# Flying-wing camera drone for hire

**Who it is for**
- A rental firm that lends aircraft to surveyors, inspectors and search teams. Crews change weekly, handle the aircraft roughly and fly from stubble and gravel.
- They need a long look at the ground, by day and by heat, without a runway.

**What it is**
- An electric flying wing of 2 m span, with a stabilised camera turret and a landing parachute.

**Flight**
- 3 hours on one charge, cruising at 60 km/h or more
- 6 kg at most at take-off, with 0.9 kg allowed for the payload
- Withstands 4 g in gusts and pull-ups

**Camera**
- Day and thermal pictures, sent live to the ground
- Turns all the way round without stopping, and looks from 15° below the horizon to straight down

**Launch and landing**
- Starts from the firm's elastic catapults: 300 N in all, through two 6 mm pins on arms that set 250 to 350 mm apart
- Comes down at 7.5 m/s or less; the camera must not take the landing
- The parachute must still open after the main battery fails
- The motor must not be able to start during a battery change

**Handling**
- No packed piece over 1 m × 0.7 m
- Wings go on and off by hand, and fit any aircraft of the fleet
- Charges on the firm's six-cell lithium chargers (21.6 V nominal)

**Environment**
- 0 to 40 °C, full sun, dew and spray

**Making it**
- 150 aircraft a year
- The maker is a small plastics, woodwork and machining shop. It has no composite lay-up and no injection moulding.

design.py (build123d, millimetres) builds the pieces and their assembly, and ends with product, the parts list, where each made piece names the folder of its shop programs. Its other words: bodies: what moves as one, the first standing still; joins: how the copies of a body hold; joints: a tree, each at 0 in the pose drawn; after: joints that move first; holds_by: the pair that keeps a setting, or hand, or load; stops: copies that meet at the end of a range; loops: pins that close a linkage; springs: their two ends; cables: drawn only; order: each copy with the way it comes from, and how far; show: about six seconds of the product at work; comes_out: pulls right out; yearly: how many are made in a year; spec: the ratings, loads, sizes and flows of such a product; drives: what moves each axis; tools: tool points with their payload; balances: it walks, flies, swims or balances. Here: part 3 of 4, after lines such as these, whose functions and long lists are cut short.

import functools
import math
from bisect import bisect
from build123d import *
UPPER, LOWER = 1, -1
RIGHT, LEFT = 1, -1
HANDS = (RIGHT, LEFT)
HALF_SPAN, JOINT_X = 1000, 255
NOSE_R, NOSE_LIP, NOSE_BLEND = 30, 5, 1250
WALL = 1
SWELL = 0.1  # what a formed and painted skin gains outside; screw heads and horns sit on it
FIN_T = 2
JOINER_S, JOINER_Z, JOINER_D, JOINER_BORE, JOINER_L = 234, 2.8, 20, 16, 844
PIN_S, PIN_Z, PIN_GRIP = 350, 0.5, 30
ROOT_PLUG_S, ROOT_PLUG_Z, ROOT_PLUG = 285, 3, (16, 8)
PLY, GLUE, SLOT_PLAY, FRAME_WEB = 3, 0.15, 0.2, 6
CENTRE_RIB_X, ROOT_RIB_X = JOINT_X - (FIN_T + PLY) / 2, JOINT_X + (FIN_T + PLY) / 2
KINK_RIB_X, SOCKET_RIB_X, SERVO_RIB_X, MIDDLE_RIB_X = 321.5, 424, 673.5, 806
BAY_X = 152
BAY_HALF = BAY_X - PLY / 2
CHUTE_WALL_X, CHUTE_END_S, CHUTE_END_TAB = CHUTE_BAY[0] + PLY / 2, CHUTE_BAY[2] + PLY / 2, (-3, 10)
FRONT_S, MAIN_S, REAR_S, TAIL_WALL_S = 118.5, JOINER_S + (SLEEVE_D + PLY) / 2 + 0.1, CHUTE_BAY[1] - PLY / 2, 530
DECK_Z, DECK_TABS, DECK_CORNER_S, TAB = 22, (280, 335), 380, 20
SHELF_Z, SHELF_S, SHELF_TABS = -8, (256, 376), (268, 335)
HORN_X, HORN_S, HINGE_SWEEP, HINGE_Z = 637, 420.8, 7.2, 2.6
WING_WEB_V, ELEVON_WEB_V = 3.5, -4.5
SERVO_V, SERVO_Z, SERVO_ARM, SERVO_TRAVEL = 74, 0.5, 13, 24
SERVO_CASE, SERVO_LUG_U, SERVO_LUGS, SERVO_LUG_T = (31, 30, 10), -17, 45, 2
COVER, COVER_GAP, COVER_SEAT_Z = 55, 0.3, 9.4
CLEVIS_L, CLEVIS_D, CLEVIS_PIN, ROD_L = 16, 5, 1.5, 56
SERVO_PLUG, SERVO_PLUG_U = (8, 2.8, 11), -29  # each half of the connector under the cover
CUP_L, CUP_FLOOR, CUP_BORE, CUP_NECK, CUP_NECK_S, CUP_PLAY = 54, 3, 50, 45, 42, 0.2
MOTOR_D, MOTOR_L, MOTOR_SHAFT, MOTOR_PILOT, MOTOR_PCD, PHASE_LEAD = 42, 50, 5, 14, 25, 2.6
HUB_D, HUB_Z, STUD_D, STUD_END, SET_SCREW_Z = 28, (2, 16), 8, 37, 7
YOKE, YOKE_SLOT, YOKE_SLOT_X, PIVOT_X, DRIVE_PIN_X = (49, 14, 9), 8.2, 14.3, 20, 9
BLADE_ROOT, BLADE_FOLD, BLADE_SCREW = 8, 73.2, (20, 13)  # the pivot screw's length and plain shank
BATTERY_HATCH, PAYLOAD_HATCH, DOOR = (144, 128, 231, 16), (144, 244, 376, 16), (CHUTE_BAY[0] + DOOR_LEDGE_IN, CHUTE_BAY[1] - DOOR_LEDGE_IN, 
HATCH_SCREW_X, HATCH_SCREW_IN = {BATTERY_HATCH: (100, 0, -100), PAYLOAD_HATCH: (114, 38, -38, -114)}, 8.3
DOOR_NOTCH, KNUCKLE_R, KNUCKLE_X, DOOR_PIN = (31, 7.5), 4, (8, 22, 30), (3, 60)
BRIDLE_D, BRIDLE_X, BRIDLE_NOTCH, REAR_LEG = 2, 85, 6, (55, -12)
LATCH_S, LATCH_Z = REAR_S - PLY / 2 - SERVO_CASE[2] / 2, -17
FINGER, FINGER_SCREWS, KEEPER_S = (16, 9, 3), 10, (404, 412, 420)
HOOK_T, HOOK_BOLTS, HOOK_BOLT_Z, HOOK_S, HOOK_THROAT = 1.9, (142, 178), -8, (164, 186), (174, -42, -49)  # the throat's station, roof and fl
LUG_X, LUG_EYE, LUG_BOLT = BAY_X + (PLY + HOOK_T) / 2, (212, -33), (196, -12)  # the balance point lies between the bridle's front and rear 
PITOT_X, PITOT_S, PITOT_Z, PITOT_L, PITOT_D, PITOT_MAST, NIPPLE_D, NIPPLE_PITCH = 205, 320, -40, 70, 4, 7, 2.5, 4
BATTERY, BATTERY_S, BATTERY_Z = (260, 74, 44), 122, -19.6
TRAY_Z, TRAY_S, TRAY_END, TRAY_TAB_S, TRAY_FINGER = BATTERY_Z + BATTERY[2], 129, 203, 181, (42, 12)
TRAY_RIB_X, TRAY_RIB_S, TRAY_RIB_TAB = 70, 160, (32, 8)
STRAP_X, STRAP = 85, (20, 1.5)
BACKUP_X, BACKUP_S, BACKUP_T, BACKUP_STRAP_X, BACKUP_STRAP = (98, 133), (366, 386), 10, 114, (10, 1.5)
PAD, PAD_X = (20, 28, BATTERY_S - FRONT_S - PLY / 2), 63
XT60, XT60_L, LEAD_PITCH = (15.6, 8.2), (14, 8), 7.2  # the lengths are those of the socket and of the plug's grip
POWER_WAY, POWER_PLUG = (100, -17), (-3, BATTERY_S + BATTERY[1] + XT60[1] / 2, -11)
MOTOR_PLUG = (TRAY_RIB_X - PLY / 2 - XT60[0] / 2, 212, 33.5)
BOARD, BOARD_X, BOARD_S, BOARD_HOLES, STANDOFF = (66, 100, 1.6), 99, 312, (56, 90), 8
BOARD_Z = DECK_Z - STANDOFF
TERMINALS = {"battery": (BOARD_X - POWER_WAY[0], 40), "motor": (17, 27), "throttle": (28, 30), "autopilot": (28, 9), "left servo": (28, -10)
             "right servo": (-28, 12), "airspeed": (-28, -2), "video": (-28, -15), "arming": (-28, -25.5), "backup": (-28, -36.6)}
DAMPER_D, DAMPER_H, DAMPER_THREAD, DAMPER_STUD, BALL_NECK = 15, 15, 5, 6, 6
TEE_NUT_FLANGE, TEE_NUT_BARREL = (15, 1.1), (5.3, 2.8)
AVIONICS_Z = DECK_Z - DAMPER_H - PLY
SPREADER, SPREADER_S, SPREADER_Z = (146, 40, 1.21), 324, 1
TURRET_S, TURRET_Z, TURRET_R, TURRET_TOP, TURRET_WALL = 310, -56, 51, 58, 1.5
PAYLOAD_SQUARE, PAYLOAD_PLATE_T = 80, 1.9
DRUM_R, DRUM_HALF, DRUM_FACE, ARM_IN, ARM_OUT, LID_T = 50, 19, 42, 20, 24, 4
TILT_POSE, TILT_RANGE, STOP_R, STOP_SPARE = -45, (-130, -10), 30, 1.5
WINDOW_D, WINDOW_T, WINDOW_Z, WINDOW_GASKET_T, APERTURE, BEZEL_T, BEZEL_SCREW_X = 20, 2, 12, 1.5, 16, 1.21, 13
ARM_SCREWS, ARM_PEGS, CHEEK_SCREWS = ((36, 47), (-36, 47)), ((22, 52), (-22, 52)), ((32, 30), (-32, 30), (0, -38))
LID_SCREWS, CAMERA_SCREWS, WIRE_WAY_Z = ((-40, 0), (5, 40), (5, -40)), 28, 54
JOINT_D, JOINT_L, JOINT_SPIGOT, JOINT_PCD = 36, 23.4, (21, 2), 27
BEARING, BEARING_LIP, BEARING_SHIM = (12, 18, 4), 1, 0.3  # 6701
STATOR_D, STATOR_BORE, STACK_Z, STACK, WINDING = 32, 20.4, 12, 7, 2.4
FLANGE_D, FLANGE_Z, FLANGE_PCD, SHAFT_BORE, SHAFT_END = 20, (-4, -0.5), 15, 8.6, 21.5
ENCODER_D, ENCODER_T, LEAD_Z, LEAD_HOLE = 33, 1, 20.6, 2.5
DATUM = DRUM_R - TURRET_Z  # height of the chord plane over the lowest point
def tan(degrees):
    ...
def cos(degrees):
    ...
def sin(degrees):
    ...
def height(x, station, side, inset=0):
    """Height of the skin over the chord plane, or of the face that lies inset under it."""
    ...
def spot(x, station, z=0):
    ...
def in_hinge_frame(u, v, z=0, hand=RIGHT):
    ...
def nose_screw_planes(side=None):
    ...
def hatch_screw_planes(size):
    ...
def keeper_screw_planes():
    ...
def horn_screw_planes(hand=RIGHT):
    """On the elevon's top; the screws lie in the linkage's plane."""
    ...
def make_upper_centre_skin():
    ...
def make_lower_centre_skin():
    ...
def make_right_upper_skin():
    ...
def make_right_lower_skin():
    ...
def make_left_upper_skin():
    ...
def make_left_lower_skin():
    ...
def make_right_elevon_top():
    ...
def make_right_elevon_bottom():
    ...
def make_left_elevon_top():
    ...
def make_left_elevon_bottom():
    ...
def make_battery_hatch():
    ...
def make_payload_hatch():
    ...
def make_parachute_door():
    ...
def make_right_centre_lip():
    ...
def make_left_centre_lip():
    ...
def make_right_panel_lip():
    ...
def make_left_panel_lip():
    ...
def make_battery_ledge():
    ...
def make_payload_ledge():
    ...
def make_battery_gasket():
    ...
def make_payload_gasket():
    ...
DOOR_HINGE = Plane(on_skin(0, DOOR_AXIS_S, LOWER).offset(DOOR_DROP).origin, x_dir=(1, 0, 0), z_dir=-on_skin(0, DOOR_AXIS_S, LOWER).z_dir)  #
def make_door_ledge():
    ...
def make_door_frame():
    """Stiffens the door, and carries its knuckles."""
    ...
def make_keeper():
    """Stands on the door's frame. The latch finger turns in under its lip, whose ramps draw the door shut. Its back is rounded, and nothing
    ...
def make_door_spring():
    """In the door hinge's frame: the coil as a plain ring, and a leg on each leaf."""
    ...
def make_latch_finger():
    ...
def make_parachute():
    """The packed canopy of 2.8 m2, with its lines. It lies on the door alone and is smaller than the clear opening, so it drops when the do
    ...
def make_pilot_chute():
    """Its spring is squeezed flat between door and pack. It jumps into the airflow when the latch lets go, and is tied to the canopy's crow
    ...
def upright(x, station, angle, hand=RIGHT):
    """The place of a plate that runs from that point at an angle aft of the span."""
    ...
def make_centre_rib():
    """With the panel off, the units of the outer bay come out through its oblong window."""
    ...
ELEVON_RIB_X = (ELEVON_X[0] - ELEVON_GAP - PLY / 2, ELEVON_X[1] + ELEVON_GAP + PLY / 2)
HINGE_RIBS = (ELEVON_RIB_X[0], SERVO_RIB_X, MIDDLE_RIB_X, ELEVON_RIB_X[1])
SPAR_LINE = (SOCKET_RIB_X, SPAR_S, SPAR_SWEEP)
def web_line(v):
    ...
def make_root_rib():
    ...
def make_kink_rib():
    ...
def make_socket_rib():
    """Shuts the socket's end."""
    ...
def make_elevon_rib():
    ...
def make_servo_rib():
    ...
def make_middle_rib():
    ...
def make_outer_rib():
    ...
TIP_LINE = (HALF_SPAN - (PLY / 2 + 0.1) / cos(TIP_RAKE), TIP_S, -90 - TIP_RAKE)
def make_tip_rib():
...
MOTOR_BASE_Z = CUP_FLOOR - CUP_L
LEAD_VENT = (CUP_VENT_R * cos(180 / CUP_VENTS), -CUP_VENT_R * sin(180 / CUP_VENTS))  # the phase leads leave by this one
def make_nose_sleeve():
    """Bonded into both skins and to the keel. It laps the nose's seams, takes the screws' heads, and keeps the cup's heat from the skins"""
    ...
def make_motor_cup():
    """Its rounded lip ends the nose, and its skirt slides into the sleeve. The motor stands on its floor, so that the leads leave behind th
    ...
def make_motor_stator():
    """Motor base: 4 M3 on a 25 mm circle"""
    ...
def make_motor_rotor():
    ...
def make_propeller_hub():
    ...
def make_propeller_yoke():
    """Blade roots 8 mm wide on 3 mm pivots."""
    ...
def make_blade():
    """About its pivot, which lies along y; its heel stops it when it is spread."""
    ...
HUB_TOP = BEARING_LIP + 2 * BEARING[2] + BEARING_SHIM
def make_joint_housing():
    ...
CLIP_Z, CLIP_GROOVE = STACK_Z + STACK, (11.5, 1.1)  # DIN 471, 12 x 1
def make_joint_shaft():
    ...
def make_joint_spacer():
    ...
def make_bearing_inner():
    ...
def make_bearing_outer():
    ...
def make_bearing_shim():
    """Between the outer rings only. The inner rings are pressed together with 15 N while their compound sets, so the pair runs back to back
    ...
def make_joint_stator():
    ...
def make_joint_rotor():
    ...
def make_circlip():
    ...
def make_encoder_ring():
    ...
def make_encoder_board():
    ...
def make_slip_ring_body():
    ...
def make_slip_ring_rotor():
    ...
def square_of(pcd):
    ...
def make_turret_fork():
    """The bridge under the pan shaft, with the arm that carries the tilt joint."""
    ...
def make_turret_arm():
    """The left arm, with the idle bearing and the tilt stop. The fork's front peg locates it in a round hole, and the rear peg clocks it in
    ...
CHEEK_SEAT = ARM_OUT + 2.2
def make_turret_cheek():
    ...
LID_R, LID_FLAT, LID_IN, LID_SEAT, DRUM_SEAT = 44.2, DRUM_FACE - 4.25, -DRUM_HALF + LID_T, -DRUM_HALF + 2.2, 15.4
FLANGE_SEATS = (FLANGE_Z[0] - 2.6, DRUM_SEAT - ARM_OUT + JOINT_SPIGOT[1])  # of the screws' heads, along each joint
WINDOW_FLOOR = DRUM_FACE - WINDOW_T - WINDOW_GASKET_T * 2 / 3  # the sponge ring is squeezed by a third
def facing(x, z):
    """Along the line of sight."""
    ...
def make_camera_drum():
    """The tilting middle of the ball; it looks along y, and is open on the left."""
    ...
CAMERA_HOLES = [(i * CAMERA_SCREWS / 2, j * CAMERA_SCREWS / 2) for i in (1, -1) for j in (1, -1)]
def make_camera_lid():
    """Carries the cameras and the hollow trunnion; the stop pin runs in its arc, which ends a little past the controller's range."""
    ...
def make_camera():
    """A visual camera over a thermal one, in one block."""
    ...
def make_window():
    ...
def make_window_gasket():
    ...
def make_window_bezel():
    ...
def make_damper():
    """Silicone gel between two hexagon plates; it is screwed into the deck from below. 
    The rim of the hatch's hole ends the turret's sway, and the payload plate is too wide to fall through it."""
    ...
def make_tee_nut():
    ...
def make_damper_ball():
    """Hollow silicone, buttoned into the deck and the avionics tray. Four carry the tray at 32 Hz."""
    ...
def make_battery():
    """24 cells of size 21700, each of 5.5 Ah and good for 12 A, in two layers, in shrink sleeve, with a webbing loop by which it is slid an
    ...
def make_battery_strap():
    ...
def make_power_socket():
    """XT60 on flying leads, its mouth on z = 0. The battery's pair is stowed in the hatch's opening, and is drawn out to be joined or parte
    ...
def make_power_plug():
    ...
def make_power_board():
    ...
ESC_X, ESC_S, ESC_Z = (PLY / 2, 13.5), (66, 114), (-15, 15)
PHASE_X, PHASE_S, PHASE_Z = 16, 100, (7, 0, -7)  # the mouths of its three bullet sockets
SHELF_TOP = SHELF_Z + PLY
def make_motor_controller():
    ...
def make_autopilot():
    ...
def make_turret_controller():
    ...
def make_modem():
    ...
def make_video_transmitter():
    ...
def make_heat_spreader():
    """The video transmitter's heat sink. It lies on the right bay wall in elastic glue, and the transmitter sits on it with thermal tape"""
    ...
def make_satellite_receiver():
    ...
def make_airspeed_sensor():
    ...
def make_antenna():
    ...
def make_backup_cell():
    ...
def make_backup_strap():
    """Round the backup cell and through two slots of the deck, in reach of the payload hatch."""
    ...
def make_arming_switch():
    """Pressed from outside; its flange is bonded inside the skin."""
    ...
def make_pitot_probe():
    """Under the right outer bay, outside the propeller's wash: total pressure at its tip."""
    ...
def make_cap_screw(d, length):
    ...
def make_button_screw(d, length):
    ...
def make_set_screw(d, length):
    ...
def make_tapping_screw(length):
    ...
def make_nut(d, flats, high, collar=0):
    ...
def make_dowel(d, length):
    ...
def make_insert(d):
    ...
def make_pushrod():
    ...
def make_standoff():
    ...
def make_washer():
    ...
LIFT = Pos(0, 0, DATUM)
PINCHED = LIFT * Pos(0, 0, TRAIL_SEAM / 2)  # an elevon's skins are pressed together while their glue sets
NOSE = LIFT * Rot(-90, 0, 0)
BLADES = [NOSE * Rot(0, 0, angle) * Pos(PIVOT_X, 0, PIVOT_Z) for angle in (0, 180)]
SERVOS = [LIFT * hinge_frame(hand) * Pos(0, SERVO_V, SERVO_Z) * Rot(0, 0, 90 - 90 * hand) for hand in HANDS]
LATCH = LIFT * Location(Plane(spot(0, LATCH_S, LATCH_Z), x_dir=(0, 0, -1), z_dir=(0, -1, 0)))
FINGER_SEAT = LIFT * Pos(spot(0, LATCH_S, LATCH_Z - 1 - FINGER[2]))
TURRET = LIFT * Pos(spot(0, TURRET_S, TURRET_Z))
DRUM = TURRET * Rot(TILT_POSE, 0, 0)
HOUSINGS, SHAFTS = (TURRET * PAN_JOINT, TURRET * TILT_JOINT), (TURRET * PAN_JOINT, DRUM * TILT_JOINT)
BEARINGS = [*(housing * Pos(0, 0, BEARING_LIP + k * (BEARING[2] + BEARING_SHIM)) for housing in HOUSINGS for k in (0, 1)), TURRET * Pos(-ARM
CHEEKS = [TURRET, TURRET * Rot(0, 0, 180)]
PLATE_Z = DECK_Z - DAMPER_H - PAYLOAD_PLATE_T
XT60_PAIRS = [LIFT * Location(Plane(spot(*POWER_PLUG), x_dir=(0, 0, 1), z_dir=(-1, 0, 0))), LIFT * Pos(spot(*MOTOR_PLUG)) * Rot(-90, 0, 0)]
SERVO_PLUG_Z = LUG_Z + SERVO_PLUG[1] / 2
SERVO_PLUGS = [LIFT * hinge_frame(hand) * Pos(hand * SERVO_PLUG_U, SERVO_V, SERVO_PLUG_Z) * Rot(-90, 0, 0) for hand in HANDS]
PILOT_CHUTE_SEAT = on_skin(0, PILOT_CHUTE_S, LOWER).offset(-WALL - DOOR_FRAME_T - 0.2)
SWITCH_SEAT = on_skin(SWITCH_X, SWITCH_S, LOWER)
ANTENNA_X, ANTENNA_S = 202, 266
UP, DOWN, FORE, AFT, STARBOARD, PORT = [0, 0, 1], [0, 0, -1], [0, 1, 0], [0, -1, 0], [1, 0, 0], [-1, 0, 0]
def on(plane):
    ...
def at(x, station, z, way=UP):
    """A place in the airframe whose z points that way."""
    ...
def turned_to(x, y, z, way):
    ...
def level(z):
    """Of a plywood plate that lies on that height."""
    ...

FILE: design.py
def root_face(hand):
    return on(Plane(spot(hand * (JOINT_X - FIN_T / 2), ROOT_PLUG_S, ROOT_PLUG_Z), x_dir=FORE, z_dir=(hand, 0, 0)))


def clevis_places():
    return [LIFT * pushrod_plane(hand) * Rot(turn, 0, 0) * Pos(0, 0, -PUSHROD_HALF) for hand in HANDS for turn in (180, 0)]


# ================================================================ Words for the product's description

def xyz(vector, digits=3):
    return [round(v, digits) for v in Vector(vector)]


def point(x, station, z):
    return xyz(spot(x, station, z + DATUM))


def copies(name, count, first=1):
    return [f"{name}-{k}" for k in range(first, first + count)]


def made(material, finish, *names, **words):
    return {name: {"folder": name.lower().replace(" ", "_"), "material": material, "finish": finish, **words} for name in names}


def bought(name, material, finish, grams, **words):
    return {"bought": name, "material": material, "finish": finish, "grams": grams, **words}


def tapped(d, pitch, start, end):
    return {"male": False, "d": d, "pitch": pitch, "from": xyz(start), "to": xyz(end)}


def stud(d, pitch, start, end):
    return {**tapped(d, pitch, start, end), "male": True}


def glued(host, *pieces):
    return [[piece, host, "glue"] for piece in pieces]


def put(names, way=None, travel=None, **words):
    names = [names] if isinstance(names, str) else names
    return {"put": names, **({"from": xyz(way, 5), "travel": travel} if way else {}), **words}


def each(name, planes, travel, first=1):
    """Screws that each come along their own axis."""
    return [put(f"{name}-{k}", plane.z_dir, travel) for k, plane in enumerate(planes, first)]


def hinge(name, parent, child, place, axis, span=None, **words):
    return {"name": name, "type": "hinge", "on": parent, "moves": child, "at": xyz(place), "axis": xyz(axis, 6), **({"range": span} if span else {}), **words}


def cable(d, finish, *corners, body="airframe", last_on=None):
    """Straight runs between corners (x, station, z), which are rounded to 3.5 diameters."""
    places = [Vector(point(*corner)) for corner in corners]
    ways = [(b - a).normalized() for a, b in zip(places, places[1:])]
    stops = [(places[0], ways[0])]
    for place, into, out in zip(places[1:], ways, ways[1:]):
        lead = max(3.5 * d * tan(into.get_angle(out) / 2), 1.5 * d)
        stops += [(place - into * lead, into), (place + out * lead, out)]
    stops.append((places[-1], ways[-1]))
    stops = [stop for stop, after in zip(stops, [*stops[1:], None]) if not after or (after[0] - stop[0]).dot(stop[1]) > 0.3]
    through = [[body, xyz(place, 2), xyz(way)] for place, way in stops]
    through[-1][0] = last_on or body
    return {"d": d, "finish": finish, "through": through}


def wires(count, d, *corners, colours=("black", "red", "white", "yellow", "green", "blue"), **words):
    """Cores that run side by side, pin 1 hindmost; all end level with each other."""
    places = [Vector(corner) for corner in corners]
    ends = {0: (places[1] - places[0]).normalized(), len(places) - 1: (places[-1] - places[-2]).normalized()}
    shifts = [Vector(1, 1, 1) * (0.72 * d * ((count - 1) / 2 - k)) for k in range(count)]
    moved = lambda k, shift: places[k] + shift - (ends[k] * shift.dot(ends[k]) if k in ends else Vector())
    return [cable(d, f"{colour} rubber", *(moved(k, shift) for k in range(len(places))), **words) for shift, colour in zip(shifts, colours)]


def terminal(name, aside=0):
    """Of the power board, which hangs with its parts downward."""
    x, y = TERMINALS[name]
    return BOARD_X - x + aside, BOARD_S - y


def from_board(name, z, aside=0):
    return (*terminal(name, aside), BOARD_Z - BOARD[2]), (*terminal(name, aside), z)


def by_servo(hand, *places):
    """Cable corners from (u, v ahead of the servo's output, z)."""
    return [(p.X, -p.Y, p.Z) for p in (in_hinge_frame(u, SERVO_V + v, z, hand) for u, v, z in places)]


def wing_lead(hand):
    """From the root plug through the ribs' windows to the socket under the servo's cover."""
    end = by_servo(hand, (-85, -14, 2), (-45, -21, 5.5), (SERVO_PLUG_U, -21, SERVO_PLUG_Z), (SERVO_PLUG_U, -SERVO_PLUG[2], SERVO_PLUG_Z))
    return (hand * (JOINT_X + 12), ROOT_PLUG_S, ROOT_PLUG_Z), (hand * 325, ROOT_PLUG_S, ROOT_PLUG_Z), (hand * SOCKET_RIB_X, 312, 3), *end


def servo_lead(hand):
    return by_servo(hand, (SERVO_END, 0, 1.5), (-48, 0, 1.5), (-48, 21, 5), (SERVO_PLUG_U, 21, SERVO_PLUG_Z), (SERVO_PLUG_U, SERVO_PLUG[2], SERVO_PLUG_Z))


def battery_leads(way):
    """One pole, from the pack to its plug and from the socket to the board. Both have the slack to be drawn out of the hatch."""
    (x, s, z), (way_x, way_z), aside = POWER_PLUG, POWER_WAY, way * LEAD_PITCH / 2
    return [((-120, s - 3, z + aside), (-100, s, z + aside), (x - XT60_L[1], s, z + aside)),
            (*from_board("battery", way_z, aside), (way_x + aside, s, way_z + 2 + aside / 2), (60, s, z + aside), (x + XT60_L[0], s, z + aside))]


def motor_leads(way):
    """One pole, from the board up through the deck to its socket, and from the plug over the battery tray to the controller."""
    (x, s, z), aside = MOTOR_PLUG, way * LEAD_PITCH / 2
    start, end = terminal("motor", -aside), 10 - 2 * way
    return [((*start, BOARD_Z), (*start, z), (x - aside - 4, 257, z), (x - aside - 4, 242, z), (x - aside, 231, z), (x - aside, s + XT60_L[0], z)),
            ((x - aside, s - XT60_L[1], z), (x - aside, 190, z), (end, 128, z), (end, 96, 29), (end, 96, ESC_Z[1]))]


def phase_lead(k):
    """From the grommet in the cup's floor to its bullet socket."""
    x, z = LEAD_VENT[0] + 0.6 * PHASE_LEAD * cos(60 + 120 * k), -LEAD_VENT[1] + 0.6 * PHASE_LEAD * sin(60 + 120 * k)
    return (x, CUP_L, z), (x, ESC_S[0], z), (PHASE_X, PHASE_S - 10, PHASE_Z[k]), (PHASE_X, PHASE_S, PHASE_Z[k])


def bridle_leg(hand):
    """From its eye along the belly, where tape holds it until the canopy pulls, and in past the door."""
    lying = [(hand * x, s, -height(x, s, LOWER) - BRIDLE_D) for x, s in ((166, 245), (166, 300), (158, 372), (120, 381), (BRIDLE_X, 381), (BRIDLE_X, DOOR[1] - 7))]
    return (hand * (LUG_X - 3), *LUG_EYE), (hand * 166, *LUG_EYE), *lying, (hand * BRIDLE_X, DOOR[1] + 1, -22), (hand * BRIDLE_X, DOOR[1] + 9, -21)

def in_turret(x, z, aft=0):
    return x, TURRET_S + aft, TURRET_Z + z


def along_hinge(hand):
    return Vector(cos(HINGE_SWEEP), -hand * sin(HINGE_SWEEP))


def elevon_joints(side, hand):
    place = lambda v, z: in_hinge_frame(0, v, z + DATUM, hand)
    return [hinge(f"{side} servo", "airframe", f"{side} servo arm", place(SERVO_V, SERVO_Z), along_hinge(hand), [-SERVO_TRAVEL, SERVO_TRAVEL]),
            hinge(f"{side} pushrod", f"{side} servo arm", f"{side} pushrod", place(SERVO_V, ARM_EYE_Z), along_hinge(hand)),
            hinge(f"{side} elevon", "airframe", f"{side} elevon", place(0, HINGE_Z), along_hinge(hand), flexes=f"{side.title()} hinge strip-1")]


LAPPED_RIBS = ("Root rib", "Kink rib", "Socket rib", "Elevon rib", "Servo rib", "Middle rib", "Outer rib")


def panel_joins(side, k):
    ribs = [f"{name}-{k}" for name in LAPPED_RIBS]
    upper, lower, top, bottom, upper_cap, lower_cap, lip = (f"{side} {name}-1" for name in ("upper skin", "lower skin", "elevon top", "elevon bottom", "upper cap", "lower cap", "panel lip"))
    return [*glued(lower, upper, *ribs, f"Tip rib-{k}", lower_cap, lip, f"Hinge web-{k}", f"{side} servo frame-1"),
            *glued(upper, *ribs, f"Tip rib-{k}", upper_cap, lip, f"{side} hinge strip-1", f"{side} joint strip-1"),
            *glued(f"Spar-{k}", *ribs[:-1], upper_cap, lower_cap, f"Socket saddle-{k}"), *glued(f"Hinge web-{k}", *ribs[-len(HINGE_RIBS):]),
            *glued(f"{side} hinge strip-1", f"Hinge web-{k}", f"Elevon web-{k}", top), *glued(f"Panel socket-{k}", f"Socket saddle-{k}", f"Socket rib-{k}"),
            *glued(f"Root rib-{k}", f"Panel socket-{k}", f"Rear pin-{k}", f"Root plug-{k}"), *glued(f"Kink rib-{k}", f"Panel socket-{k}", f"Rear pin-{k}"),
            *glued(bottom, top, f"Elevon web-{k}", f"Horn block-{k}"), *glued(top, f"Horn block-{k}"), *glued("Upper centre skin-1", f"{side} joint strip-1"),
            *glued(f"Servo case-{k}", f"Servo socket-{k}"), [f"Servo plug-{k}", f"Servo socket-{k}", "press"],
            *([insert, f"{side} servo frame-1", "press"] for insert in copies("Servo insert", 2, 2 * k - 1)), *([f"Clevis pin-{n}", f"Clevis-{n}", "press"] for n in (2 * k - 1, 2 * k))]


def panel_steps(side, k, hand):
    """The frame's glue sets while it sits on a master joiner and pin, so all panels interchange. The lower skin lies in its forming cradle, and a gauge in the arm's slot places the servo frame."""
    one = lambda *names: [f"{name}-{k}" for name in names]
    two, inboard = lambda name: copies(name, 2, 2 * k - 1), [-hand, 0, 0]
    return [{"group": f"{side} pushrod", "steps": [put(one("Pushrod")), *(put(name, way * pushrod_plane(hand).z_axis.direction, 15) for kind in ("Clevis nut", "Clevis") for name, way in zip(two(kind), (1, -1)))]},
            {"group": f"{side} panel frame", "steps": [
                put(one("Spar")), put(one(*LAPPED_RIBS), DOWN, 50), put(one("Hinge web"), UP, 30), put(one("Socket saddle"), AFT, 30), put(one("Panel socket", "Rear pin", "Root plug"), inboard, 180),
                put(f"{side} upper cap-1", UP, 30), put(f"{side} lower cap-1", DOWN, 30)]},
            {"group": f"{side} panel", "steps": [
                put(f"{side} lower skin-1"), put([f"{side} servo frame-1", f"{side} panel lip-1"], UP, 30), put(two("Servo insert"), UP, 20),
                put(f"@{side} panel frame", UP, 50), put(one("Tip rib"), UP, 30), put(f"{side} hinge strip-1", UP, 20), put(f"{side} upper skin-1", UP, 50),
                put(f"{side} elevon top-1", UP, 20), put(one("Elevon web"), DOWN, 20), put(one("Horn block"), DOWN, 20), put(f"{side} elevon bottom-1", DOWN, 20),
                put(one("Servo case", "Servo arm"), UP, 40), put(one("Servo socket"), UP, 20), put(one("Servo plug"), path=[xyz(in_hinge_frame(0, 6.5, 0, hand) - in_hinge_frame(0, 0, 0, hand)), [0, 0, 20]]),
                put(f"{side} servo cover-1", UP, 20), put(two("Servo screw"), UP, 20),
                put(one("Horn"), DOWN, 20), *each("Horn screw", horn_screw_planes(hand), 20, 2 * k - 1), put(f"@{side} pushrod", DOWN, 20), put(two("Clevis pin"), along_hinge(hand), 10)]}]


def joint_steps(k, way):
    """A turret joint, built up along its axis."""
    first, second = (put([f"Bearing inner-{n}", f"Bearing outer-{n}"], way, 30) for n in (2 * k - 1, 2 * k))
    return [put(f"Joint housing-{k}"), first, put(f"Bearing shim-{k}", way, 30), second, put(f"Joint shaft-{k}", -Vector(way), 30), put(f"Joint spacer-{k}", way, 30),
            put([f"Joint stator-{k}", f"Joint rotor-{k}"], way, 30), put(f"Circlip-{k}", way, 20), put([f"Encoder ring-{k}", f"Encoder board-{k}"], way, 20)]


def turning_with_shaft(k):
    return [*(f"{name}-{k}" for name in ("Joint shaft", "Joint spacer", "Joint rotor", "Circlip", "Encoder ring")), *copies("Bearing inner", 2, 2 * k - 1)]


def joint_joins(k):
    return [*glued(f"Joint housing-{k}", f"Joint stator-{k}", f"Encoder board-{k}", *copies("Bearing outer", 2, 2 * k - 1)),
            *glued(f"Joint shaft-{k}", f"Joint rotor-{k}", f"Encoder ring-{k}", *copies("Bearing inner", 2, 2 * k - 1))]


SIDES = (("right", 1, RIGHT), ("left", 2, LEFT))
SIGHT = Vector(0, cos(TILT_POSE), sin(TILT_POSE))
GREY = "#a2a7a7 paint"
MOTOR = "brushless outrunner motor 4250, 500 KV, 22 V 800 W, shaft 5, base-mounted, leads with bullet plugs"
SERVO = "thin wing servo 35 x 30 x 10, digital, metal gears, 7.4 V, 0.6 N m"
LATCH_SERVO = SERVO + ", with disc horn and fail-safe position"
JOINT_MOTOR = "frameless torque motor 32 x 7, bore 12, 12 V 6 W, 0.05 N m"
THIN_BEARING = "ball bearing 6701-ZZ, 12 x 18 x 4"
ENCODER = "off-axis magnetic ring encoder 14 bit, bore 12, board 33 mm, 5 V"
PARACHUTE = "ultralight parachute 2.8 m2 for 6 kg, packed, with a 300 mm pilot chute on an 8 N spring"
SLIP_RING = "capsule slip ring 8 mm, 12 ways, 1 A"
POLES = ((-1, "red rubber"), (1, "black rubber"))
PAN_Z, TILT_LEAD_X, TILT_ENCODER_X = DECK_Z - DAMPER_H - JOINT_SPIGOT[1], ARM_OUT - JOINT_SPIGOT[1] + LEAD_Z, ARM_OUT - JOINT_SPIGOT[1] + JOINT_L + 0.5
CROSS_FRONT, CROSS_REAR = 254, 367  # stations at which cables pass the turret


if __name__ == "__main__":
    bay_wall, shelf, centre_rib, root_rib, kink_rib, socket_rib = make_bay_wall(), make_shelf(), make_centre_rib(), make_root_rib(), make_kink_rib(), make_socket_rib()
    elevon_rib, servo_rib, outer_rib, tip_rib, fin, parachute_wall = make_elevon_rib(), make_servo_rib(), make_outer_rib(), make_tip_rib(), make_fin(), make_parachute_wall()
    spar, middle_rib, saddle, hinge_web, elevon_web, horn_block = make_spar(), make_middle_rib(), make_socket_saddle(), make_hinge_web(), make_elevon_web(), make_horn_block()
    tray_rib, hook, pad, tee_nut, damper_ball, shim = make_tray_rib(), make_launch_hook(), make_battery_pad(), make_tee_nut(), make_damper_ball(), make_bearing_shim()
    power_socket, power_plug, servo_socket, servo_plug = make_power_socket(), make_power_plug(), make_servo_socket(), make_servo_plug()
    panel_socket, rear_pin, pin_bush, root_socket, root_plug = make_panel_socket(), make_rear_pin(), make_pin_bush(), make_root_socket(), make_root_plug()
    servo_case, servo_arm, horn, clevis, pushrod, blade = make_servo_case(), make_servo_arm(), make_horn(), make_clevis(), make_pushrod(), make_blade()
    housing, shaft, spacer, inner_ring, outer_ring = make_joint_housing(), make_joint_shaft(), make_joint_spacer(), make_bearing_inner(), make_bearing_outer()
    stator, rotor, circlip, encoder_ring, encoder_board = make_joint_stator(), make_joint_rotor(), make_circlip(), make_encoder_ring(), make_encoder_board()
    cheek, window_pane, window_gasket, damper, strap, antenna, standoff = make_turret_cheek(), make_window(), make_window_gasket(), make_damper(), make_battery_strap(), make_antenna(), make_standoff()
    m2x5, m2x6, m3x10, blade_screw, set_m4x10 = make_cap_screw(2, 5), make_cap_screw(2, 6), make_cap_screw(3, 10), make_cap_screw(3, BLADE_SCREW[0]), make_set_screw(4, 10)
    button = {size: make_button_screw(*size) for size in ((2.5, 8), (2.5, 12), (3, 5), (3, 6), (3, 8), (4, 6))}
    tapping = {length: make_tapping_screw(length) for length in (6.5, 9.5, 13)}
    locknut, small_nut, clevis_nut, lug = make_nut(3, 5.5, 2.4, 1.6), make_nut(2.5, 5, 2, 0.75), make_nut(2, 4, 1.6), make_bridle_lug()
    insert, small_insert, clevis_pin = make_insert(3), make_insert(2.5), make_dowel(CLEVIS_PIN, CLEVIS_D)
    hatch_screws = [*hatch_screw_planes(BATTERY_HATCH), *hatch_screw_planes(PAYLOAD_HATCH)]

    assembly = Compound(children=[
        LIFT * make_lower_centre_skin(),  # Lower centre skin-1
        LIFT * make_upper_centre_skin(),  # Upper centre skin-1
        LIFT * make_right_centre_lip(),  # Right centre lip-1
        LIFT * make_left_centre_lip(),  # Left centre lip-1
        NOSE * make_nose_sleeve(),  # Nose sleeve-1
        *[LIFT * upright(BAY_X, 0, 90, hand) * bay_wall for hand in HANDS],  # Bay wall
        *[LIFT * upright(CENTRE_RIB_X, 0, 90, hand) * centre_rib for hand in HANDS],  # Centre rib
        LIFT * upright(0, FRONT_S, 0) * make_front_bulkhead(),  # Front bulkhead-1
        LIFT * upright(0, MAIN_S, 0) * make_main_bulkhead(),  # Main bulkhead-1
        LIFT * upright(0, REAR_S, 0) * make_rear_bulkhead(),  # Rear bulkhead-1
        LIFT * upright(0, TAIL_WALL_S, 0) * make_tail_bulkhead(),  # Tail bulkhead-1
        *[LIFT * upright(CHUTE_WALL_X, 0, 90, hand) * parachute_wall for hand in HANDS],  # Parachute wall
        LIFT * upright(0, CHUTE_END_S, 0) * make_parachute_bulkhead(),  # Parachute bulkhead-1
        LIFT * upright(0, 0, 90) * make_keel(),  # Keel-1
        level(TRAY_Z) * make_battery_tray(),  # Battery tray-1
        *[LIFT * upright(TRAY_RIB_X, 0, 90, hand) * tray_rib for hand in HANDS],  # Tray rib
        level(DECK_Z) * make_deck(),  # Deck-1
        *[level(SHELF_Z) * Rot(0, turn, 0) * shelf for turn in (0, 180)],  # Shelf
        at(-JOINT_X + FIN_T / 2, JOINER_S, JOINER_Z, STARBOARD) * make_sleeve(),  # Sleeve-1
        *[at(hand * (JOINT_X - FIN_T / 2), PIN_S, PIN_Z, (-hand, 0, 0)) * pin_bush for hand in HANDS],  # Pin bush
        *[root_face(hand) * root_socket for hand in HANDS],  # Root socket
        *[LIFT * upright(LUG_X, 0, 90, hand) * hook for hand in HANDS],  # Launch hook
        *[at(hand * (LUG_X + HOOK_T / 2), s, HOOK_BOLT_Z, (hand, 0, 0)) * m3x10 for hand in HANDS for s in HOOK_BOLTS],  # Hook bolt
        *[at(hand * BAY_HALF, s, HOOK_BOLT_Z, (-hand, 0, 0)) * locknut for hand in HANDS for s in HOOK_BOLTS],  # Hook nut
        *[LIFT * upright(LUG_X, 0, 90, hand) * lug for hand in HANDS],  # Bridle lug
        *[at(hand * (LUG_X + HOOK_T / 2), *LUG_BOLT, (hand, 0, 0)) * m3x10 for hand in HANDS],  # Lug bolt
        *[at(hand * BAY_HALF, *LUG_BOLT, (-hand, 0, 0)) * locknut for hand in HANDS],  # Lug nut
        LIFT * make_battery_ledge(),  # Battery ledge-1
        LIFT * make_payload_ledge(),  # Payload ledge-1
        LIFT * make_battery_gasket(),  # Battery gasket-1
        LIFT * make_payload_gasket(),  # Payload gasket-1
        LIFT * make_battery_hatch(),  # Battery hatch-1
        LIFT * make_payload_hatch(),  # Payload hatch-1
        *[on(plane.offset(-WALL - 0.05)) * insert for plane in hatch_screws],  # Hatch insert
        *[on(plane.offset(1.8 * SWELL)) * button[3, 6] for plane in hatch_screws],  # Hatch screw

        at(-JOINER_L / 2, JOINER_S, JOINER_Z, STARBOARD) * make_joiner(),  # Joiner-1
        *[LIFT * upright(JOINT_X, 0, 90, hand) * fin for hand in HANDS],  # Fin
        LIFT * make_right_joint_strip(),  # Right joint strip-1
        LIFT * make_left_joint_strip(),  # Left joint strip-1
        LIFT * make_right_upper_skin(),  # Right upper skin-1
        LIFT * make_right_lower_skin(),  # Right lower skin-1
        LIFT * make_left_upper_skin(),  # Left upper skin-1
        LIFT * make_left_lower_skin(),  # Left lower skin-1
        LIFT * make_right_panel_lip(),  # Right panel lip-1
        LIFT * make_left_panel_lip(),  # Left panel lip-1
        *[LIFT * upright(ROOT_RIB_X, 0, 90, hand) * root_rib for hand in HANDS],  # Root rib
        *[LIFT * upright(KINK_RIB_X, 0, 90, hand) * kink_rib for hand in HANDS],  # Kink rib
        *[LIFT * upright(SOCKET_RIB_X, 0, 90, hand) * socket_rib for hand in HANDS],  # Socket rib
        *[LIFT * upright(ELEVON_RIB_X[0], 0, 90, hand) * elevon_rib for hand in HANDS],  # Elevon rib
        *[LIFT * upright(SERVO_RIB_X, 0, 90, hand) * servo_rib for hand in HANDS],  # Servo rib
        *[LIFT * upright(MIDDLE_RIB_X, 0, 90, hand) * middle_rib for hand in HANDS],  # Middle rib
        *[LIFT * upright(ELEVON_RIB_X[1], 0, 90, hand) * outer_rib for hand in HANDS],  # Outer rib
        *[LIFT * upright(*TIP_LINE, hand) * tip_rib for hand in HANDS],  # Tip rib
        *[LIFT * upright(*SPAR_LINE, hand) * spar for hand in HANDS],  # Spar
        LIFT * make_right_upper_cap(),  # Right upper cap-1
        LIFT * make_right_lower_cap(),  # Right lower cap-1
        LIFT * make_left_upper_cap(),  # Left upper cap-1
        LIFT * make_left_lower_cap(),  # Left lower cap-1
        *[LIFT * Pos(0, 0, JOINER_Z) * Rot(0, turn, 0) * saddle for turn in (0, 180)],  # Socket saddle
        *[LIFT * upright(*web_line(WING_WEB_V), hand) * hinge_web for hand in HANDS],  # Hinge web
        *[at(hand * (JOINT_X + FIN_T / 2), JOINER_S, JOINER_Z, (hand, 0, 0)) * panel_socket for hand in HANDS],  # Panel socket
        *[at(hand * PIN_X[0], PIN_S, PIN_Z, (hand, 0, 0)) * rear_pin for hand in HANDS],  # Rear pin
        *[root_face(hand) * root_plug for hand in HANDS],  # Root plug

        LIFT * make_right_hinge_strip(),  # Right hinge strip-1
        LIFT * make_left_hinge_strip(),  # Left hinge strip-1
        LIFT * make_right_elevon_top(),  # Right elevon top-1
        PINCHED * make_right_elevon_bottom(),  # Right elevon bottom-1
        LIFT * make_left_elevon_top(),  # Left elevon top-1
        PINCHED * make_left_elevon_bottom(),  # Left elevon bottom-1
        *[LIFT * upright(*web_line(ELEVON_WEB_V), hand) * elevon_web for hand in HANDS],  # Elevon web
        *[LIFT * upright(*HORN_LINE, hand) * horn_block for hand in HANDS],  # Horn block
        *[LIFT * horn_seat(hand) * horn for hand in HANDS],  # Horn
        *[on(plane) * tapping[13] for hand in HANDS for plane in horn_screw_planes(hand)],  # Horn screw
        LIFT * make_right_servo_frame(),  # Right servo frame-1
        LIFT * make_left_servo_frame(),  # Left servo frame-1
        LIFT * make_right_servo_cover(),  # Right servo cover-1
        LIFT * make_left_servo_cover(),  # Left servo cover-1
        *[place * servo_case for place in SERVOS],  # Servo case
        *[place * servo_arm for place in SERVOS],  # Servo arm
        *[place * servo_socket for place in SERVO_PLUGS],  # Servo socket
        *[place * servo_plug for place in SERVO_PLUGS],  # Servo plug
        *[on(plane) * small_insert for hand in HANDS for plane in lug_planes(LUG_Z - SERVO_LUG_T, hand)],  # Servo insert
        *[on(plane) * button[2.5, 12] for hand in HANDS for plane in lug_planes(COVER_SEAT_Z, hand)],  # Servo screw
        *[LIFT * pushrod_plane(hand) * Pos(0, 0, ROD_L / 2) * pushrod for hand in HANDS],  # Pushrod
        *[place * clevis for place in clevis_places()],  # Clevis
        *[place * Pos(0, 0, CLEVIS_L) * clevis_nut for place in clevis_places()],  # Clevis nut
        *[place * turned_to(-CLEVIS_D / 2, 0, 0, STARBOARD) * clevis_pin for place in clevis_places()],  # Clevis pin

        NOSE * make_motor_cup(),  # Motor cup-1
        NOSE * make_motor_stator(),  # Motor stator-1
        NOSE * make_motor_rotor(),  # Motor rotor-1
        *[NOSE * Rot(0, 0, 90 * k) * turned_to(MOTOR_PCD / 2, 0, -CUP_L, DOWN) * button[3, 8] for k in range(4)],  # Motor screw
        *[on(plane.offset(NOSE_SLEEVE_R - NOSE_R)) * button[3, 6] for plane in nose_screw_planes()],  # Nose screw
        NOSE * make_propeller_hub(),  # Propeller hub-1
        *[NOSE * turned_to(0, y, SET_SCREW_Z, (0, y, 0)) * set_m4x10 for y in (-MOTOR_SHAFT / 2 - 9.5, MOTOR_SHAFT / 2 + 10)],  # Set screw
        NOSE * Pos(DRIVE_PIN_X, 0, HUB_Z[1] - 8) * make_dowel(3, 16),  # Drive pin-1
        NOSE * Pos(0, 0, HUB_Z[1]) * make_propeller_yoke(),  # Propeller yoke-1
        NOSE * Pos(0, 0, HUB_Z[1] + YOKE[2]) * make_washer(),  # Propeller washer-1
        NOSE * Pos(0, 0, HUB_Z[1] + YOKE[2] + 1.6) * make_nut(STUD_D, 13, 6.8, 2.4),  # Propeller nut-1
        *[place * blade for place in BLADES],  # Blade
        *[place * turned_to(0, YOKE[1] / 2, 0, (0, 1, 0)) * blade_screw for place in BLADES],  # Blade screw
        *[place * turned_to(0, -YOKE[1] / 2, 0, (0, -1, 0)) * locknut for place in BLADES],  # Blade nut

        LIFT * make_door_ledge(),  # Door ledge-1
        LIFT * make_parachute_door(),  # Parachute door-1
        LIFT * make_door_frame(),  # Door frame-1
        LIFT * make_keeper(),  # Keeper-1
        *[on(plane.offset(2.5 * SWELL)) * tapping[9.5] for plane in keeper_screw_planes()],  # Keeper screw
        on(DOOR_HINGE) * make_door_spring(),  # Door spring-1
        on(DOOR_HINGE) * turned_to(-DOOR_PIN[1] / 2, 0, 0, STARBOARD) * make_dowel(*DOOR_PIN),  # Door pin-1
        LATCH * servo_case,  # Latch servo case-1
        LATCH * make_servo_disc(),  # Latch servo disc-1
        *[at(hand * SERVO_LUGS / 2, REAR_S + PLY / 2, LATCH_Z - SERVO_LUG_U, AFT) * button[2.5, 8] for hand in HANDS],  # Latch screw
        *[at(hand * SERVO_LUGS / 2, REAR_S - PLY / 2 - SERVO_LUG_T, LATCH_Z - SERVO_LUG_U, FORE) * small_nut for hand in HANDS],  # Latch nut
        FINGER_SEAT * make_latch_finger(),  # Latch finger-1
        *[FINGER_SEAT * turned_to(0, way * FINGER_SCREWS / 2, 0, DOWN) * m2x5 for way in HANDS],  # Finger screw
        LIFT * make_parachute(),  # Parachute-1
        on(PILOT_CHUTE_SEAT) * Rot(180, 0, 0) * make_pilot_chute(),  # Pilot chute-1

        *[at(x, s, DECK_Z - DAMPER_H) * damper for x, s in TURRET_MOUNTS],  # Damper
        *[at(x, s, DECK_Z + PLY) * tee_nut for x, s in TURRET_MOUNTS],  # Tee nut
        at(0, TURRET_S, PLATE_Z) * make_payload_plate(),  # Payload plate-1
        *[at(x, s, PLATE_Z, DOWN) * button[4, 6] for x, s in TURRET_MOUNTS],  # Payload screw
        *[place * housing for place in HOUSINGS],  # Joint housing
        *[place * shaft for place in SHAFTS],  # Joint shaft
        *[place * inner_ring for place in BEARINGS],  # Bearing inner
        *[place * outer_ring for place in BEARINGS],  # Bearing outer
        *[place * Pos(0, 0, BEARING_LIP + BEARING[2]) * shim for place in HOUSINGS],  # Bearing shim
        *[place * Pos(0, 0, HUB_TOP) * spacer for place in SHAFTS],  # Joint spacer
        *[place * stator for place in HOUSINGS],  # Joint stator
        *[place * Pos(0, 0, STACK_Z) * rotor for place in SHAFTS],  # Joint rotor
        *[place * Pos(0, 0, CLIP_Z) * circlip for place in SHAFTS],  # Circlip
        *[place * Pos(0, 0, CLIP_Z + CLIP_GROOVE[1]) * encoder_ring for place in SHAFTS],  # Encoder ring
        *[place * Pos(0, 0, JOINT_L - ENCODER_T) * encoder_board for place in HOUSINGS],  # Encoder board
        *[place * turned_to(x, y, JOINT_SPIGOT[1] - PAYLOAD_PLATE_T, DOWN) * m2x6 for place in HOUSINGS for x, y in square_of(JOINT_PCD)],  # Housing screw
        *[place * turned_to(x, y, seat, DOWN) * m2x6 for place, seat in zip(SHAFTS, FLANGE_SEATS) for x, y in square_of(FLANGE_PCD)],  # Flange screw
        HOUSINGS[0] * make_slip_ring_body(),  # Slip ring body-1
        SHAFTS[0] * Pos(0, 0, 1) * make_slip_ring_rotor(),  # Slip ring rotor-1
        TURRET * make_turret_fork(),  # Turret fork-1
        TURRET * make_turret_arm(),  # Turret arm-1
        *[TURRET * turned_to(-ARM_OUT, y, z, PORT) * tapping[9.5] for y, z in ARM_SCREWS],  # Arm screw
        TURRET * turned_to(-ARM_OUT - 1, 0, STOP_R, STARBOARD) * make_dowel(3, 8),  # Stop pin-1
        *[place * cheek for place in CHEEKS],  # Turret cheek
        *[place * turned_to(CHEEK_SEAT, y, z, STARBOARD) * tapping[6.5] for place in CHEEKS for y, z in CHEEK_SCREWS],  # Cheek screw
        DRUM * make_camera_drum(),  # Camera drum-1
        DRUM * make_camera_lid(),  # Camera lid-1
        DRUM * make_camera(),  # Camera-1
        *[DRUM * turned_to(LID_SEAT, y, z, PORT) * m2x6 for y, z in CAMERA_HOLES],  # Camera screw
        *[DRUM * turned_to(LID_SEAT, y, z, PORT) * tapping[6.5] for y, z in LID_SCREWS],  # Lid screw
        *[DRUM * turned_to(0, WINDOW_FLOOR, way * WINDOW_Z, FORE) * window_gasket for way in HANDS],  # Window gasket
        DRUM * turned_to(0, DRUM_FACE - WINDOW_T, WINDOW_Z, FORE) * window_pane,  # Glass window-1
        DRUM * turned_to(0, DRUM_FACE - WINDOW_T, -WINDOW_Z, FORE) * window_pane,  # Germanium window-1
        DRUM * Location(facing(0, 0).offset(DRUM_FACE)) * make_window_bezel(),  # Window bezel-1
        *[DRUM * turned_to(hand * BEZEL_SCREW_X, DRUM_FACE + BEZEL_T, 0, FORE) * tapping[6.5] for hand in HANDS],  # Bezel screw

        LIFT * Pos(spot(0, BATTERY_S, BATTERY_Z)) * make_battery(),  # Battery-1
        *[LIFT * Pos(spot(hand * STRAP_X, BATTERY_S, BATTERY_Z)) * strap for hand in HANDS],  # Battery strap
        *[LIFT * upright(hand * PAD_X, BATTERY_S - PAD[2] / 2, 0) * pad for hand in HANDS],  # Battery pad
        *[place * power_socket for place in XT60_PAIRS],  # Power socket
        *[place * power_plug for place in XT60_PAIRS],  # Power plug
        LIFT * Pos(spot(BOARD_X, BOARD_S, BOARD_Z)) * Rot(0, 180, 0) * make_power_board(),  # Power board-1
        *[at(x, s, BOARD_Z) * standoff for x, s in BOARD_MOUNTS],  # Standoff
        *[at(x, s, DECK_Z + PLY) * button[3, 6] for x, s in BOARD_MOUNTS],  # Standoff screw
        *[at(x, s, BOARD_Z - BOARD[2], DOWN) * button[3, 5] for x, s in BOARD_MOUNTS],  # Board screw
        level(AVIONICS_Z) * make_avionics_tray(),  # Avionics tray-1
        *[at(x, s, DECK_Z - DAMPER_H) * damper_ball for x, s in TRAY_MOUNTS],  # Damper ball
        LIFT * make_motor_controller(),  # Motor controller-1
        LIFT * make_autopilot(),  # Autopilot-1
        LIFT * make_turret_controller(),  # Turret controller-1

        LIFT * make_modem(),  # Modem-1
        LIFT * upright(BAY_HALF - SPREADER[2] / 2, 0, 90) * make_heat_spreader(),  # Heat spreader-1
        LIFT * make_video_transmitter(),  # Video transmitter-1
        LIFT * make_satellite_receiver(),  # Satellite receiver-1
        LIFT * make_airspeed_sensor(),  # Airspeed sensor-1
        *[LIFT * Pos(spot(hand * ANTENNA_X, ANTENNA_S, SHELF_TOP)) * antenna for hand in HANDS],  # Antenna
        LIFT * make_backup_cell(),  # Backup cell-1
        LIFT * Pos(spot(BACKUP_STRAP_X, sum(BACKUP_S) / 2, DECK_Z)) * make_backup_strap(),  # Backup strap-1
        on(SWITCH_SEAT) * Rot(180, 0, 0) * make_arming_switch(),  # Arming switch-1
        LIFT * Pos(spot(PITOT_X, PITOT_S)) * make_pitot_probe(),  # Pitot probe-1
    ])

product = {
    "name": "Flying-wing survey drone, 2 m span",
    "yearly": 150,
    "pieces": {
        **made("ABS", GREY, "Lower centre skin", "Upper centre skin", "Right upper skin", "Right lower skin", "Left upper skin", "Left lower skin", "Right elevon top", "Right elevon bottom",
               "Left elevon top", "Left elevon bottom", "Battery hatch", "Payload hatch", "Parachute door"),
        **made("ABS", "white plastic", "Right centre lip", "Left centre lip", "Right panel lip", "Left panel lip"),
        **made("resin", GREY, "Right servo cover", "Left servo cover"),
        **made("plywood", "plywood", "Bay wall", "Centre rib", "Front bulkhead", "Main bulkhead", "Rear bulkhead", "Tail bulkhead", "Parachute wall", "Parachute bulkhead", "Keel", "Battery tray", "Tray rib",
               "Deck", "Shelf", "Avionics tray", *LAPPED_RIBS, "Spar", "Hinge web", "Elevon web", "Horn block"),
        **made("plywood", GREY, "Tip rib"),
        **made("PETG", "grey plastic", "Battery ledge", "Payload ledge", "Door ledge", "Door frame", "Keeper", "Right servo frame", "Left servo frame", "Horn", "Socket saddle"),
        **made("ASA", "dark grey plastic", "Turret fork", "Turret arm", "Turret cheek", "Camera drum"),
        **made("aluminium 6061-T6", "aluminium", "Propeller hub", "Joint shaft", "Joint spacer", "Payload plate"),
        **made("aluminium 6061-T6", GREY, "Motor cup"),
        **made("aluminium 6061-T6", "black anodised", "Propeller yoke", "Joint housing", "Window bezel", "Camera lid", "Heat spreader"),
        **made("phenolic laminate", "black plastic", "Fin", "Nose sleeve"),
        **made("stainless steel 304", "stainless steel", "Launch hook", "Bridle lug"),
        **made("acetal (POM)", "white plastic", "Latch finger"),
        **made("stainless spring steel 301", "stainless steel", "Door spring", flexible=True),
        **made("foam", "dark grey foam", "Battery pad", "Window gasket"),
        **made("FR4", "green plastic", "Power board"),
        "Battery gasket": bought("EPDM sponge sealing strip 3 x 1.5, self-adhesive, 740 long", "foam", "black rubber", 0.7),
        "Payload gasket": bought("EPDM sponge sealing strip 3 x 1.5, self-adhesive, 800 long", "foam", "black rubber", 0.7),
        "Joiner": bought("carbon tube 20 x 16 x 844", "carbon fibre", "black plastic", 148),
        "Sleeve": bought("carbon tube 22 x 20.1 x 508", "carbon fibre", "black plastic", 49),
        "Panel socket": bought("carbon tube 22 x 20.1 x 166.5", "carbon fibre", "black plastic", 16),
        "Rear pin": bought("carbon rod 6 x 102", "carbon fibre", "black plastic", 4.5),
        "Pin bush": bought("carbon tube 8 x 6.1 x 32", "carbon fibre", "black plastic", 1),
        **{f"{side} {edge} cap": bought("pultruded carbon strip 10 x 1, 725 long", "carbon fibre", "black plastic", 11) for side in ("Right", "Left") for edge in ("upper", "lower")},
        "Root socket": bought("servo socket, 3 poles, keyed, 5 A", "PA6", "black plastic", 2),
        "Root plug": bought("servo plug, 3 poles, keyed, 5 A", "PA6", "black plastic", 2),
        "Servo socket": bought("in-line servo socket, 3 poles, keyed, 3 A", "PA6", "black plastic", 0.5),
        "Servo plug": bought("in-line servo plug, 3 poles, keyed, 3 A", "PA6", "black plastic", 0.5),
        **{f"{side} joint strip": bought("hook-and-loop strip 102 x 20 on self-adhesive pads", "fabric", "black fabric", 2) for side in ("Right", "Left")},
        **{f"{side} hinge strip": bought("aramid hinge tape 12 x 0.3, 365 long", "fabric", "grey fabric", 1.5, flexible=True) for side in ("Right", "Left")},
        "Servo case": bought(SERVO, "aluminium", "black plastic", 25),
        "Servo arm": bought(SERVO, "aluminium", "aluminium", 2),
        "Latch servo case": bought(LATCH_SERVO, "aluminium", "black plastic", 25),
        "Latch servo disc": bought(LATCH_SERVO, "aluminium", "aluminium", 2, threads=[tapped(2, 0.4, (1, 0, z), (-1, 0, z)) for z in (-FINGER_SCREWS / 2, FINGER_SCREWS / 2)]),
        "Clevis": bought("spring steel clevis M2, 16 long, for a 1.5 pin", "steel", "zinc steel", 1.2, threads=[tapped(2, 0.4, (0, 0, CLEVIS_L), (0, 0, 7))]),
        "Motor stator": bought(MOTOR, "steel", "dark grey paint", 125,
                               threads=[tapped(3, 0.5, (x, y, MOTOR_BASE_Z), (x, y, MOTOR_BASE_Z + 6.5)) for x, y in ((MOTOR_PCD / 2 * cos(a), MOTOR_PCD / 2 * sin(a)) for a in (0, 90, 180, 270))]),
        "Motor rotor": bought(MOTOR, "steel", "steel", 90),
        "Blade": bought("folding propeller blade 13 x 8 inch, carbon, root 8, pivot 3", "carbon fibre", "black plastic", 11),
        # The blade's 886 N bend only the plain shank, to 590 MPa of its 1,100
        "Blade screw": bought("socket cap screw M3 x 20 with 13 of plain shank, class 12.9", "steel", "steel", 1.4, threads=[stud(3, 0.5, (0, 0, -BLADE_SCREW[1]), (0, 0, -BLADE_SCREW[0]))]),
        "Parachute": bought(PARACHUTE, "fabric", "orange fabric", 180),
        "Pilot chute": bought(PARACHUTE, "fabric", "yellow fabric", 20),
        "Damper": bought("silicone gel mount 15 x 15 M4, stud and tapped hole, 6 N/mm", "silicone", "blue rubber", 6,
                         threads=[tapped(4, 0.7, (0, 0, 0), (0, 0, DAMPER_THREAD)), stud(4, 0.7, (0, 0, DAMPER_H), (0, 0, DAMPER_H + DAMPER_STUD))]),
        "Tee nut": bought("tee nut M4 x 4, flange 15, without prongs", "steel", "zinc steel", 1.6, threads=[tapped(4, 0.7, (0, 0, -TEE_NUT_BARREL[1]), (0, 0, TEE_NUT_FLANGE[1]))]),
        "Damper ball": bought("silicone damper ball 15 x 15 for 6 mm holes, 0.6 N/mm", "silicone", "blue rubber", 1.5),
        "Bearing shim": bought("bearing shim 16 x 17.9 x 0.3", "steel", "steel", 0.1),
        "Bearing inner": bought(THIN_BEARING, "steel", "steel", 1.4),
        "Bearing outer": bought(THIN_BEARING, "steel", "steel", 1.7),
        "Joint stator": bought(JOINT_MOTOR, "steel", "copper", 31),
        "Joint rotor": bought(JOINT_MOTOR, "steel", "steel", 10),
        "Circlip": bought("shaft circlip DIN 471 12 x 1, groove 11.5 x 1.1", "spring steel", "blackened spring steel", 0.5, flexible=True),
        "Encoder ring": bought(ENCODER, "ferrite", "dark grey plastic", 0.7),
        "Encoder board": bought(ENCODER, "FR4", "green plastic", 2),
        "Slip ring body": bought(SLIP_RING, "ABS", "black plastic", 4),
        "Slip ring rotor": bought(SLIP_RING, "ABS", "black plastic", 1),
        "Camera": bought("camera block, visual 4K and thermal 640 x 512, 12 V 6 W", "aluminium", "black paint", 130,
                         threads=[tapped(2, 0.4, (LID_IN, y, z), (LID_IN + 5.5, y, z)) for y, z in CAMERA_HOLES]),
        "Glass window": bought("optical window 20 x 2, coated glass", "glass", "clear", 1.6),
        "Germanium window": bought("infrared window 20 x 2, coated germanium", "glass", "chrome", 3.3),
        "Battery": bought("lithium-ion battery 6S4P 21700, 21.6 V 22 Ah, 45 A, with protection, fuse and thermistor", "PVC", "blue plastic", 1800),
        "Battery strap": bought("hook-and-loop battery strap 20 x 300", "fabric", "black fabric", 6, flexible=True),
        "Power socket": bought("XT60 cable socket, anti-spark, 60 A", "PA6", "yellow plastic", 4),
        "Power plug": bought("XT60 plug, 60 A", "PA6", "yellow plastic", 4),
        "Standoff": bought("hexagon standoff M3 x 8, female-female, 5.5 across flats, brass", "brass", "brass", 1.4,
                           threads=[tapped(3, 0.5, (0, 0, z), (0, 0, STANDOFF / 2)) for z in (0, STANDOFF)]),
        "Motor controller": bought("brushless motor controller 6S 60 A, with brake, settable power limit and bullet sockets", "aluminium", "black paint", 50),
        "Autopilot": bought("autopilot with gyros and accelerometers, 5 V 2 W", "PC", "dark grey plastic", 32),
        "Turret controller": bought("two-axis gimbal controller with camera interface, 12 V 1.5 A", "PC", "black plastic", 14),
        "Modem": bought("telemetry modem 900 MHz, 5 V 2 W", "aluminium", "aluminium", 15),
        "Video transmitter": bought("digital video transmitter, 12 V 5 W", "aluminium", "aluminium", 20),
        "Satellite receiver": bought("satellite receiver with patch antenna and compass, 5 V 0.5 W", "PC", "black plastic", 22),
        "Airspeed sensor": bought("air data sensor, differential 7 kPa and barometer on its static port, 5 V 0.05 W", "PC", "black plastic", 5),
        "Pitot probe": bought("pitot-static probe 4 x 70 on a 7 mm mast, two nipples", "aluminium", "aluminium", 6),
        "Antenna": bought("printed dipole antenna 86 x 12, self-adhesive", "FR4", "black plastic", 3),
        "Backup cell": bought("lithium iron phosphate cell 2S 6.6 V 200 mAh, with protection and thermistor", "PVC", "silver plastic", 13),
        "Backup strap": bought("hook-and-loop strap 10 x 100", "fabric", "black fabric", 1, flexible=True),
        "Arming switch": bought("sealed latching push switch 12 mm, two poles, 12 V 3 A", "PA6", "red plastic", 5),
        **{name: {"bought": size} for size, names in {
            "ISO4762 M2x5": ["Finger screw"], "ISO4762 M2x6": ["Housing screw", "Flange screw", "Camera screw"], "ISO4762 M3x10": ["Hook bolt", "Lug bolt"],
            "ISO7380 M2.5x8": ["Latch screw"], "ISO7380 M3x5": ["Board screw"], "ISO7380 M3x6": ["Hatch screw", "Standoff screw"], "ISO7380 M4x6": ["Payload screw"],
            "ISO7380 M3x8": ["Motor screw"], "ISO4026 M4x10": ["Set screw"], "ROD M2x56": ["Pushrod"],
            "TAPPING 2.2x6.5": ["Cheek screw", "Lid screw", "Bezel screw"], "TAPPING 2.2x9.5": ["Arm screw", "Keeper screw"], "ISO10511 M3": ["Hook nut", "Lug nut", "Blade nut"], "ISO4032 M2": ["Clevis nut"], "ISO10511 M2.5": ["Latch nut"],
            "ISO7089 M8": ["Propeller washer"], "INSERT M3x4": ["Hatch insert"], "INSERT M2.5x4": ["Servo insert"],
            "ISO2338 1.5x5": ["Clevis pin"], "ISO2338 3x8": ["Stop pin"], "ISO2338 3x16": ["Drive pin"], "ISO2338 3x60": ["Door pin"]}.items() for name in names},
        **{name: {"bought": size, "finish": "blackened steel"} for name, size in (("Nose screw", "ISO7380 M3x6"), ("Propeller nut", "ISO7040 M8"), ("Servo screw", "ISO7380 M2.5x12"), ("Horn screw", "TAPPING 2.2x13"))},
    },
    "bodies": {
        "airframe": ["Lower centre skin-1"],
        "propeller": ["Motor rotor-1", "Propeller hub-1", "Drive pin-1", "Propeller yoke-1", "Propeller washer-1", "Propeller nut-1", *copies("Set screw", 2), *copies("Blade screw", 2), *copies("Blade nut", 2)],
        **{name: pieces for side, k, _ in SIDES for name, pieces in {
            f"{side} blade": [f"Blade-{k}"],
            f"{side} servo arm": [f"Servo arm-{k}"],
            f"{side} pushrod": [f"Pushrod-{k}", *copies("Clevis", 2, 2 * k - 1), *copies("Clevis nut", 2, 2 * k - 1), *copies("Clevis pin", 2, 2 * k - 1)],
            f"{side} elevon": [f"{side.title()} elevon top-1", f"{side.title()} elevon bottom-1", f"Elevon web-{k}", f"Horn block-{k}", f"Horn-{k}", *copies("Horn screw", 2, 2 * k - 1)]}.items()},
        "latch": ["Latch servo disc-1", "Latch finger-1", *copies("Finger screw", 2)],
        "door": ["Parachute door-1", "Door frame-1", "Keeper-1", *copies("Keeper screw", 2)],
        "pack": ["Parachute-1", "Pilot chute-1"],
        "turret": [*turning_with_shaft(1), *copies("Flange screw", 4), "Slip ring rotor-1", "Turret fork-1", "Turret arm-1", *copies("Arm screw", 2), "Stop pin-1", *copies("Turret cheek", 2),
                   *copies("Cheek screw", 6), "Joint housing-2", "Joint stator-2", "Encoder board-2", *copies("Bearing outer", 3, 3), "Bearing shim-2", *copies("Housing screw", 4, 5)],
        "camera": [*turning_with_shaft(2), *copies("Flange screw", 4, 5), "Bearing inner-5", "Camera drum-1", "Camera lid-1", "Camera-1", *copies("Camera screw", 4), *copies("Lid screw", 3),
                   *copies("Window gasket", 2), "Glass window-1", "Germanium window-1", "Window bezel-1", *copies("Bezel screw", 2)],
    },
    # The controllers, modem, sensors, antennas and flying sockets sit on foam tape or hook-and-loop pads and pull off, as do the joint strips
    # The inserts are melted in, and the plugs hold by their sprung contacts. Each clevis pin is fast in one leg, and the other springs off it to unhook or adjust the rod
    # The straps of battery and backup cell close by hook-and-loop
    # Screws that go into metal without a locknut, the hatches' excepted, have a dry nylon locking patch. No liquid locker is used, as it cracks ABS and ASA
    "joins": [
        *glued("Lower centre skin-1", "Upper centre skin-1", *copies("Bay wall", 2), *copies("Centre rib", 2), "Front bulkhead-1", "Tail bulkhead-1", "Keel-1", "Nose sleeve-1",
               "Right centre lip-1", "Left centre lip-1", "Battery ledge-1", "Payload ledge-1", "Door ledge-1", "Arming switch-1"),
        *glued("Upper centre skin-1", *copies("Bay wall", 2), *copies("Centre rib", 2), "Front bulkhead-1", "Main bulkhead-1", "Rear bulkhead-1", "Tail bulkhead-1", "Keel-1", "Nose sleeve-1",
               "Right centre lip-1", "Left centre lip-1", *copies("Parachute wall", 2), "Parachute bulkhead-1", *copies("Tray rib", 2)),
        *(join for k in (1, 2) for join in (
            *glued(f"Bay wall-{k}", "Front bulkhead-1", "Main bulkhead-1", "Rear bulkhead-1", "Tail bulkhead-1", "Battery tray-1", "Deck-1", f"Shelf-{k}", "Sleeve-1", f"Bridle lug-{k}"),
            *glued(f"Centre rib-{k}", f"Shelf-{k}", "Sleeve-1", f"Pin bush-{k}", f"Root socket-{k}"), *glued(f"Shelf-{k}", f"Antenna-{k}"),
            *glued(f"Parachute wall-{k}", "Rear bulkhead-1", "Parachute bulkhead-1", "Tail bulkhead-1", "Door ledge-1"), *glued(f"Tray rib-{k}", "Battery tray-1", "Main bulkhead-1"),
            [f"Battery strap-{k}", "Battery-1", "tie"], [f"Battery strap-{k}", "Battery tray-1", "tie"], [f"Power plug-{k}", f"Power socket-{k}", "press"], *joint_joins(k))),
        *glued("Front bulkhead-1", "Keel-1", "Battery tray-1", *copies("Battery pad", 2)), *glued("Main bulkhead-1", "Deck-1"), *glued("Rear bulkhead-1", "Deck-1", "Door ledge-1"),
        *glued("Deck-1", *copies("Tee nut", 4), *copies("Standoff screw", 4)), *glued("Battery-1", "Power socket-1"), *glued("Tray rib-1", "Power socket-2"),
        ["Backup strap-1", "Backup cell-1", "tie"], ["Backup strap-1", "Deck-1", "tie"],
        *glued("Keel-1", "Motor controller-1", "Nose sleeve-1"), *glued("Bay wall-1", "Heat spreader-1", "Airspeed sensor-1"), *glued("Heat spreader-1", "Video transmitter-1"), *glued("Bay wall-2", "Modem-1"),
        *glued("Shelf-1", "Pitot probe-1"), *glued("Shelf-2", "Satellite receiver-1"), *glued("Avionics tray-1", "Autopilot-1", "Turret controller-1"),
        *glued("Battery ledge-1", "Battery gasket-1"), *glued("Payload ledge-1", "Payload gasket-1"),
        *([f"Hatch insert-{k}", ledge, "press"] for k, ledge in enumerate((f"{name} ledge-1" for name, size in (("Battery", BATTERY_HATCH), ("Payload", PAYLOAD_HATCH)) for _ in 2 * HATCH_SCREW_X[size]), 1)),
        *glued("Parachute door-1", "Door frame-1"), *glued("Door ledge-1", "Door pin-1"), ["Drive pin-1", "Propeller hub-1", "press"],
        *glued("Encoder board-1", "Slip ring body-1"), *glued("Joint shaft-1", "Slip ring rotor-1"), *glued("Turret arm-1", "Bearing outer-5", "Stop pin-1"), *glued("Camera lid-1", "Bearing inner-5"),
        *(join for side, k, _ in SIDES for join in panel_joins(side.title(), k)),
    ],
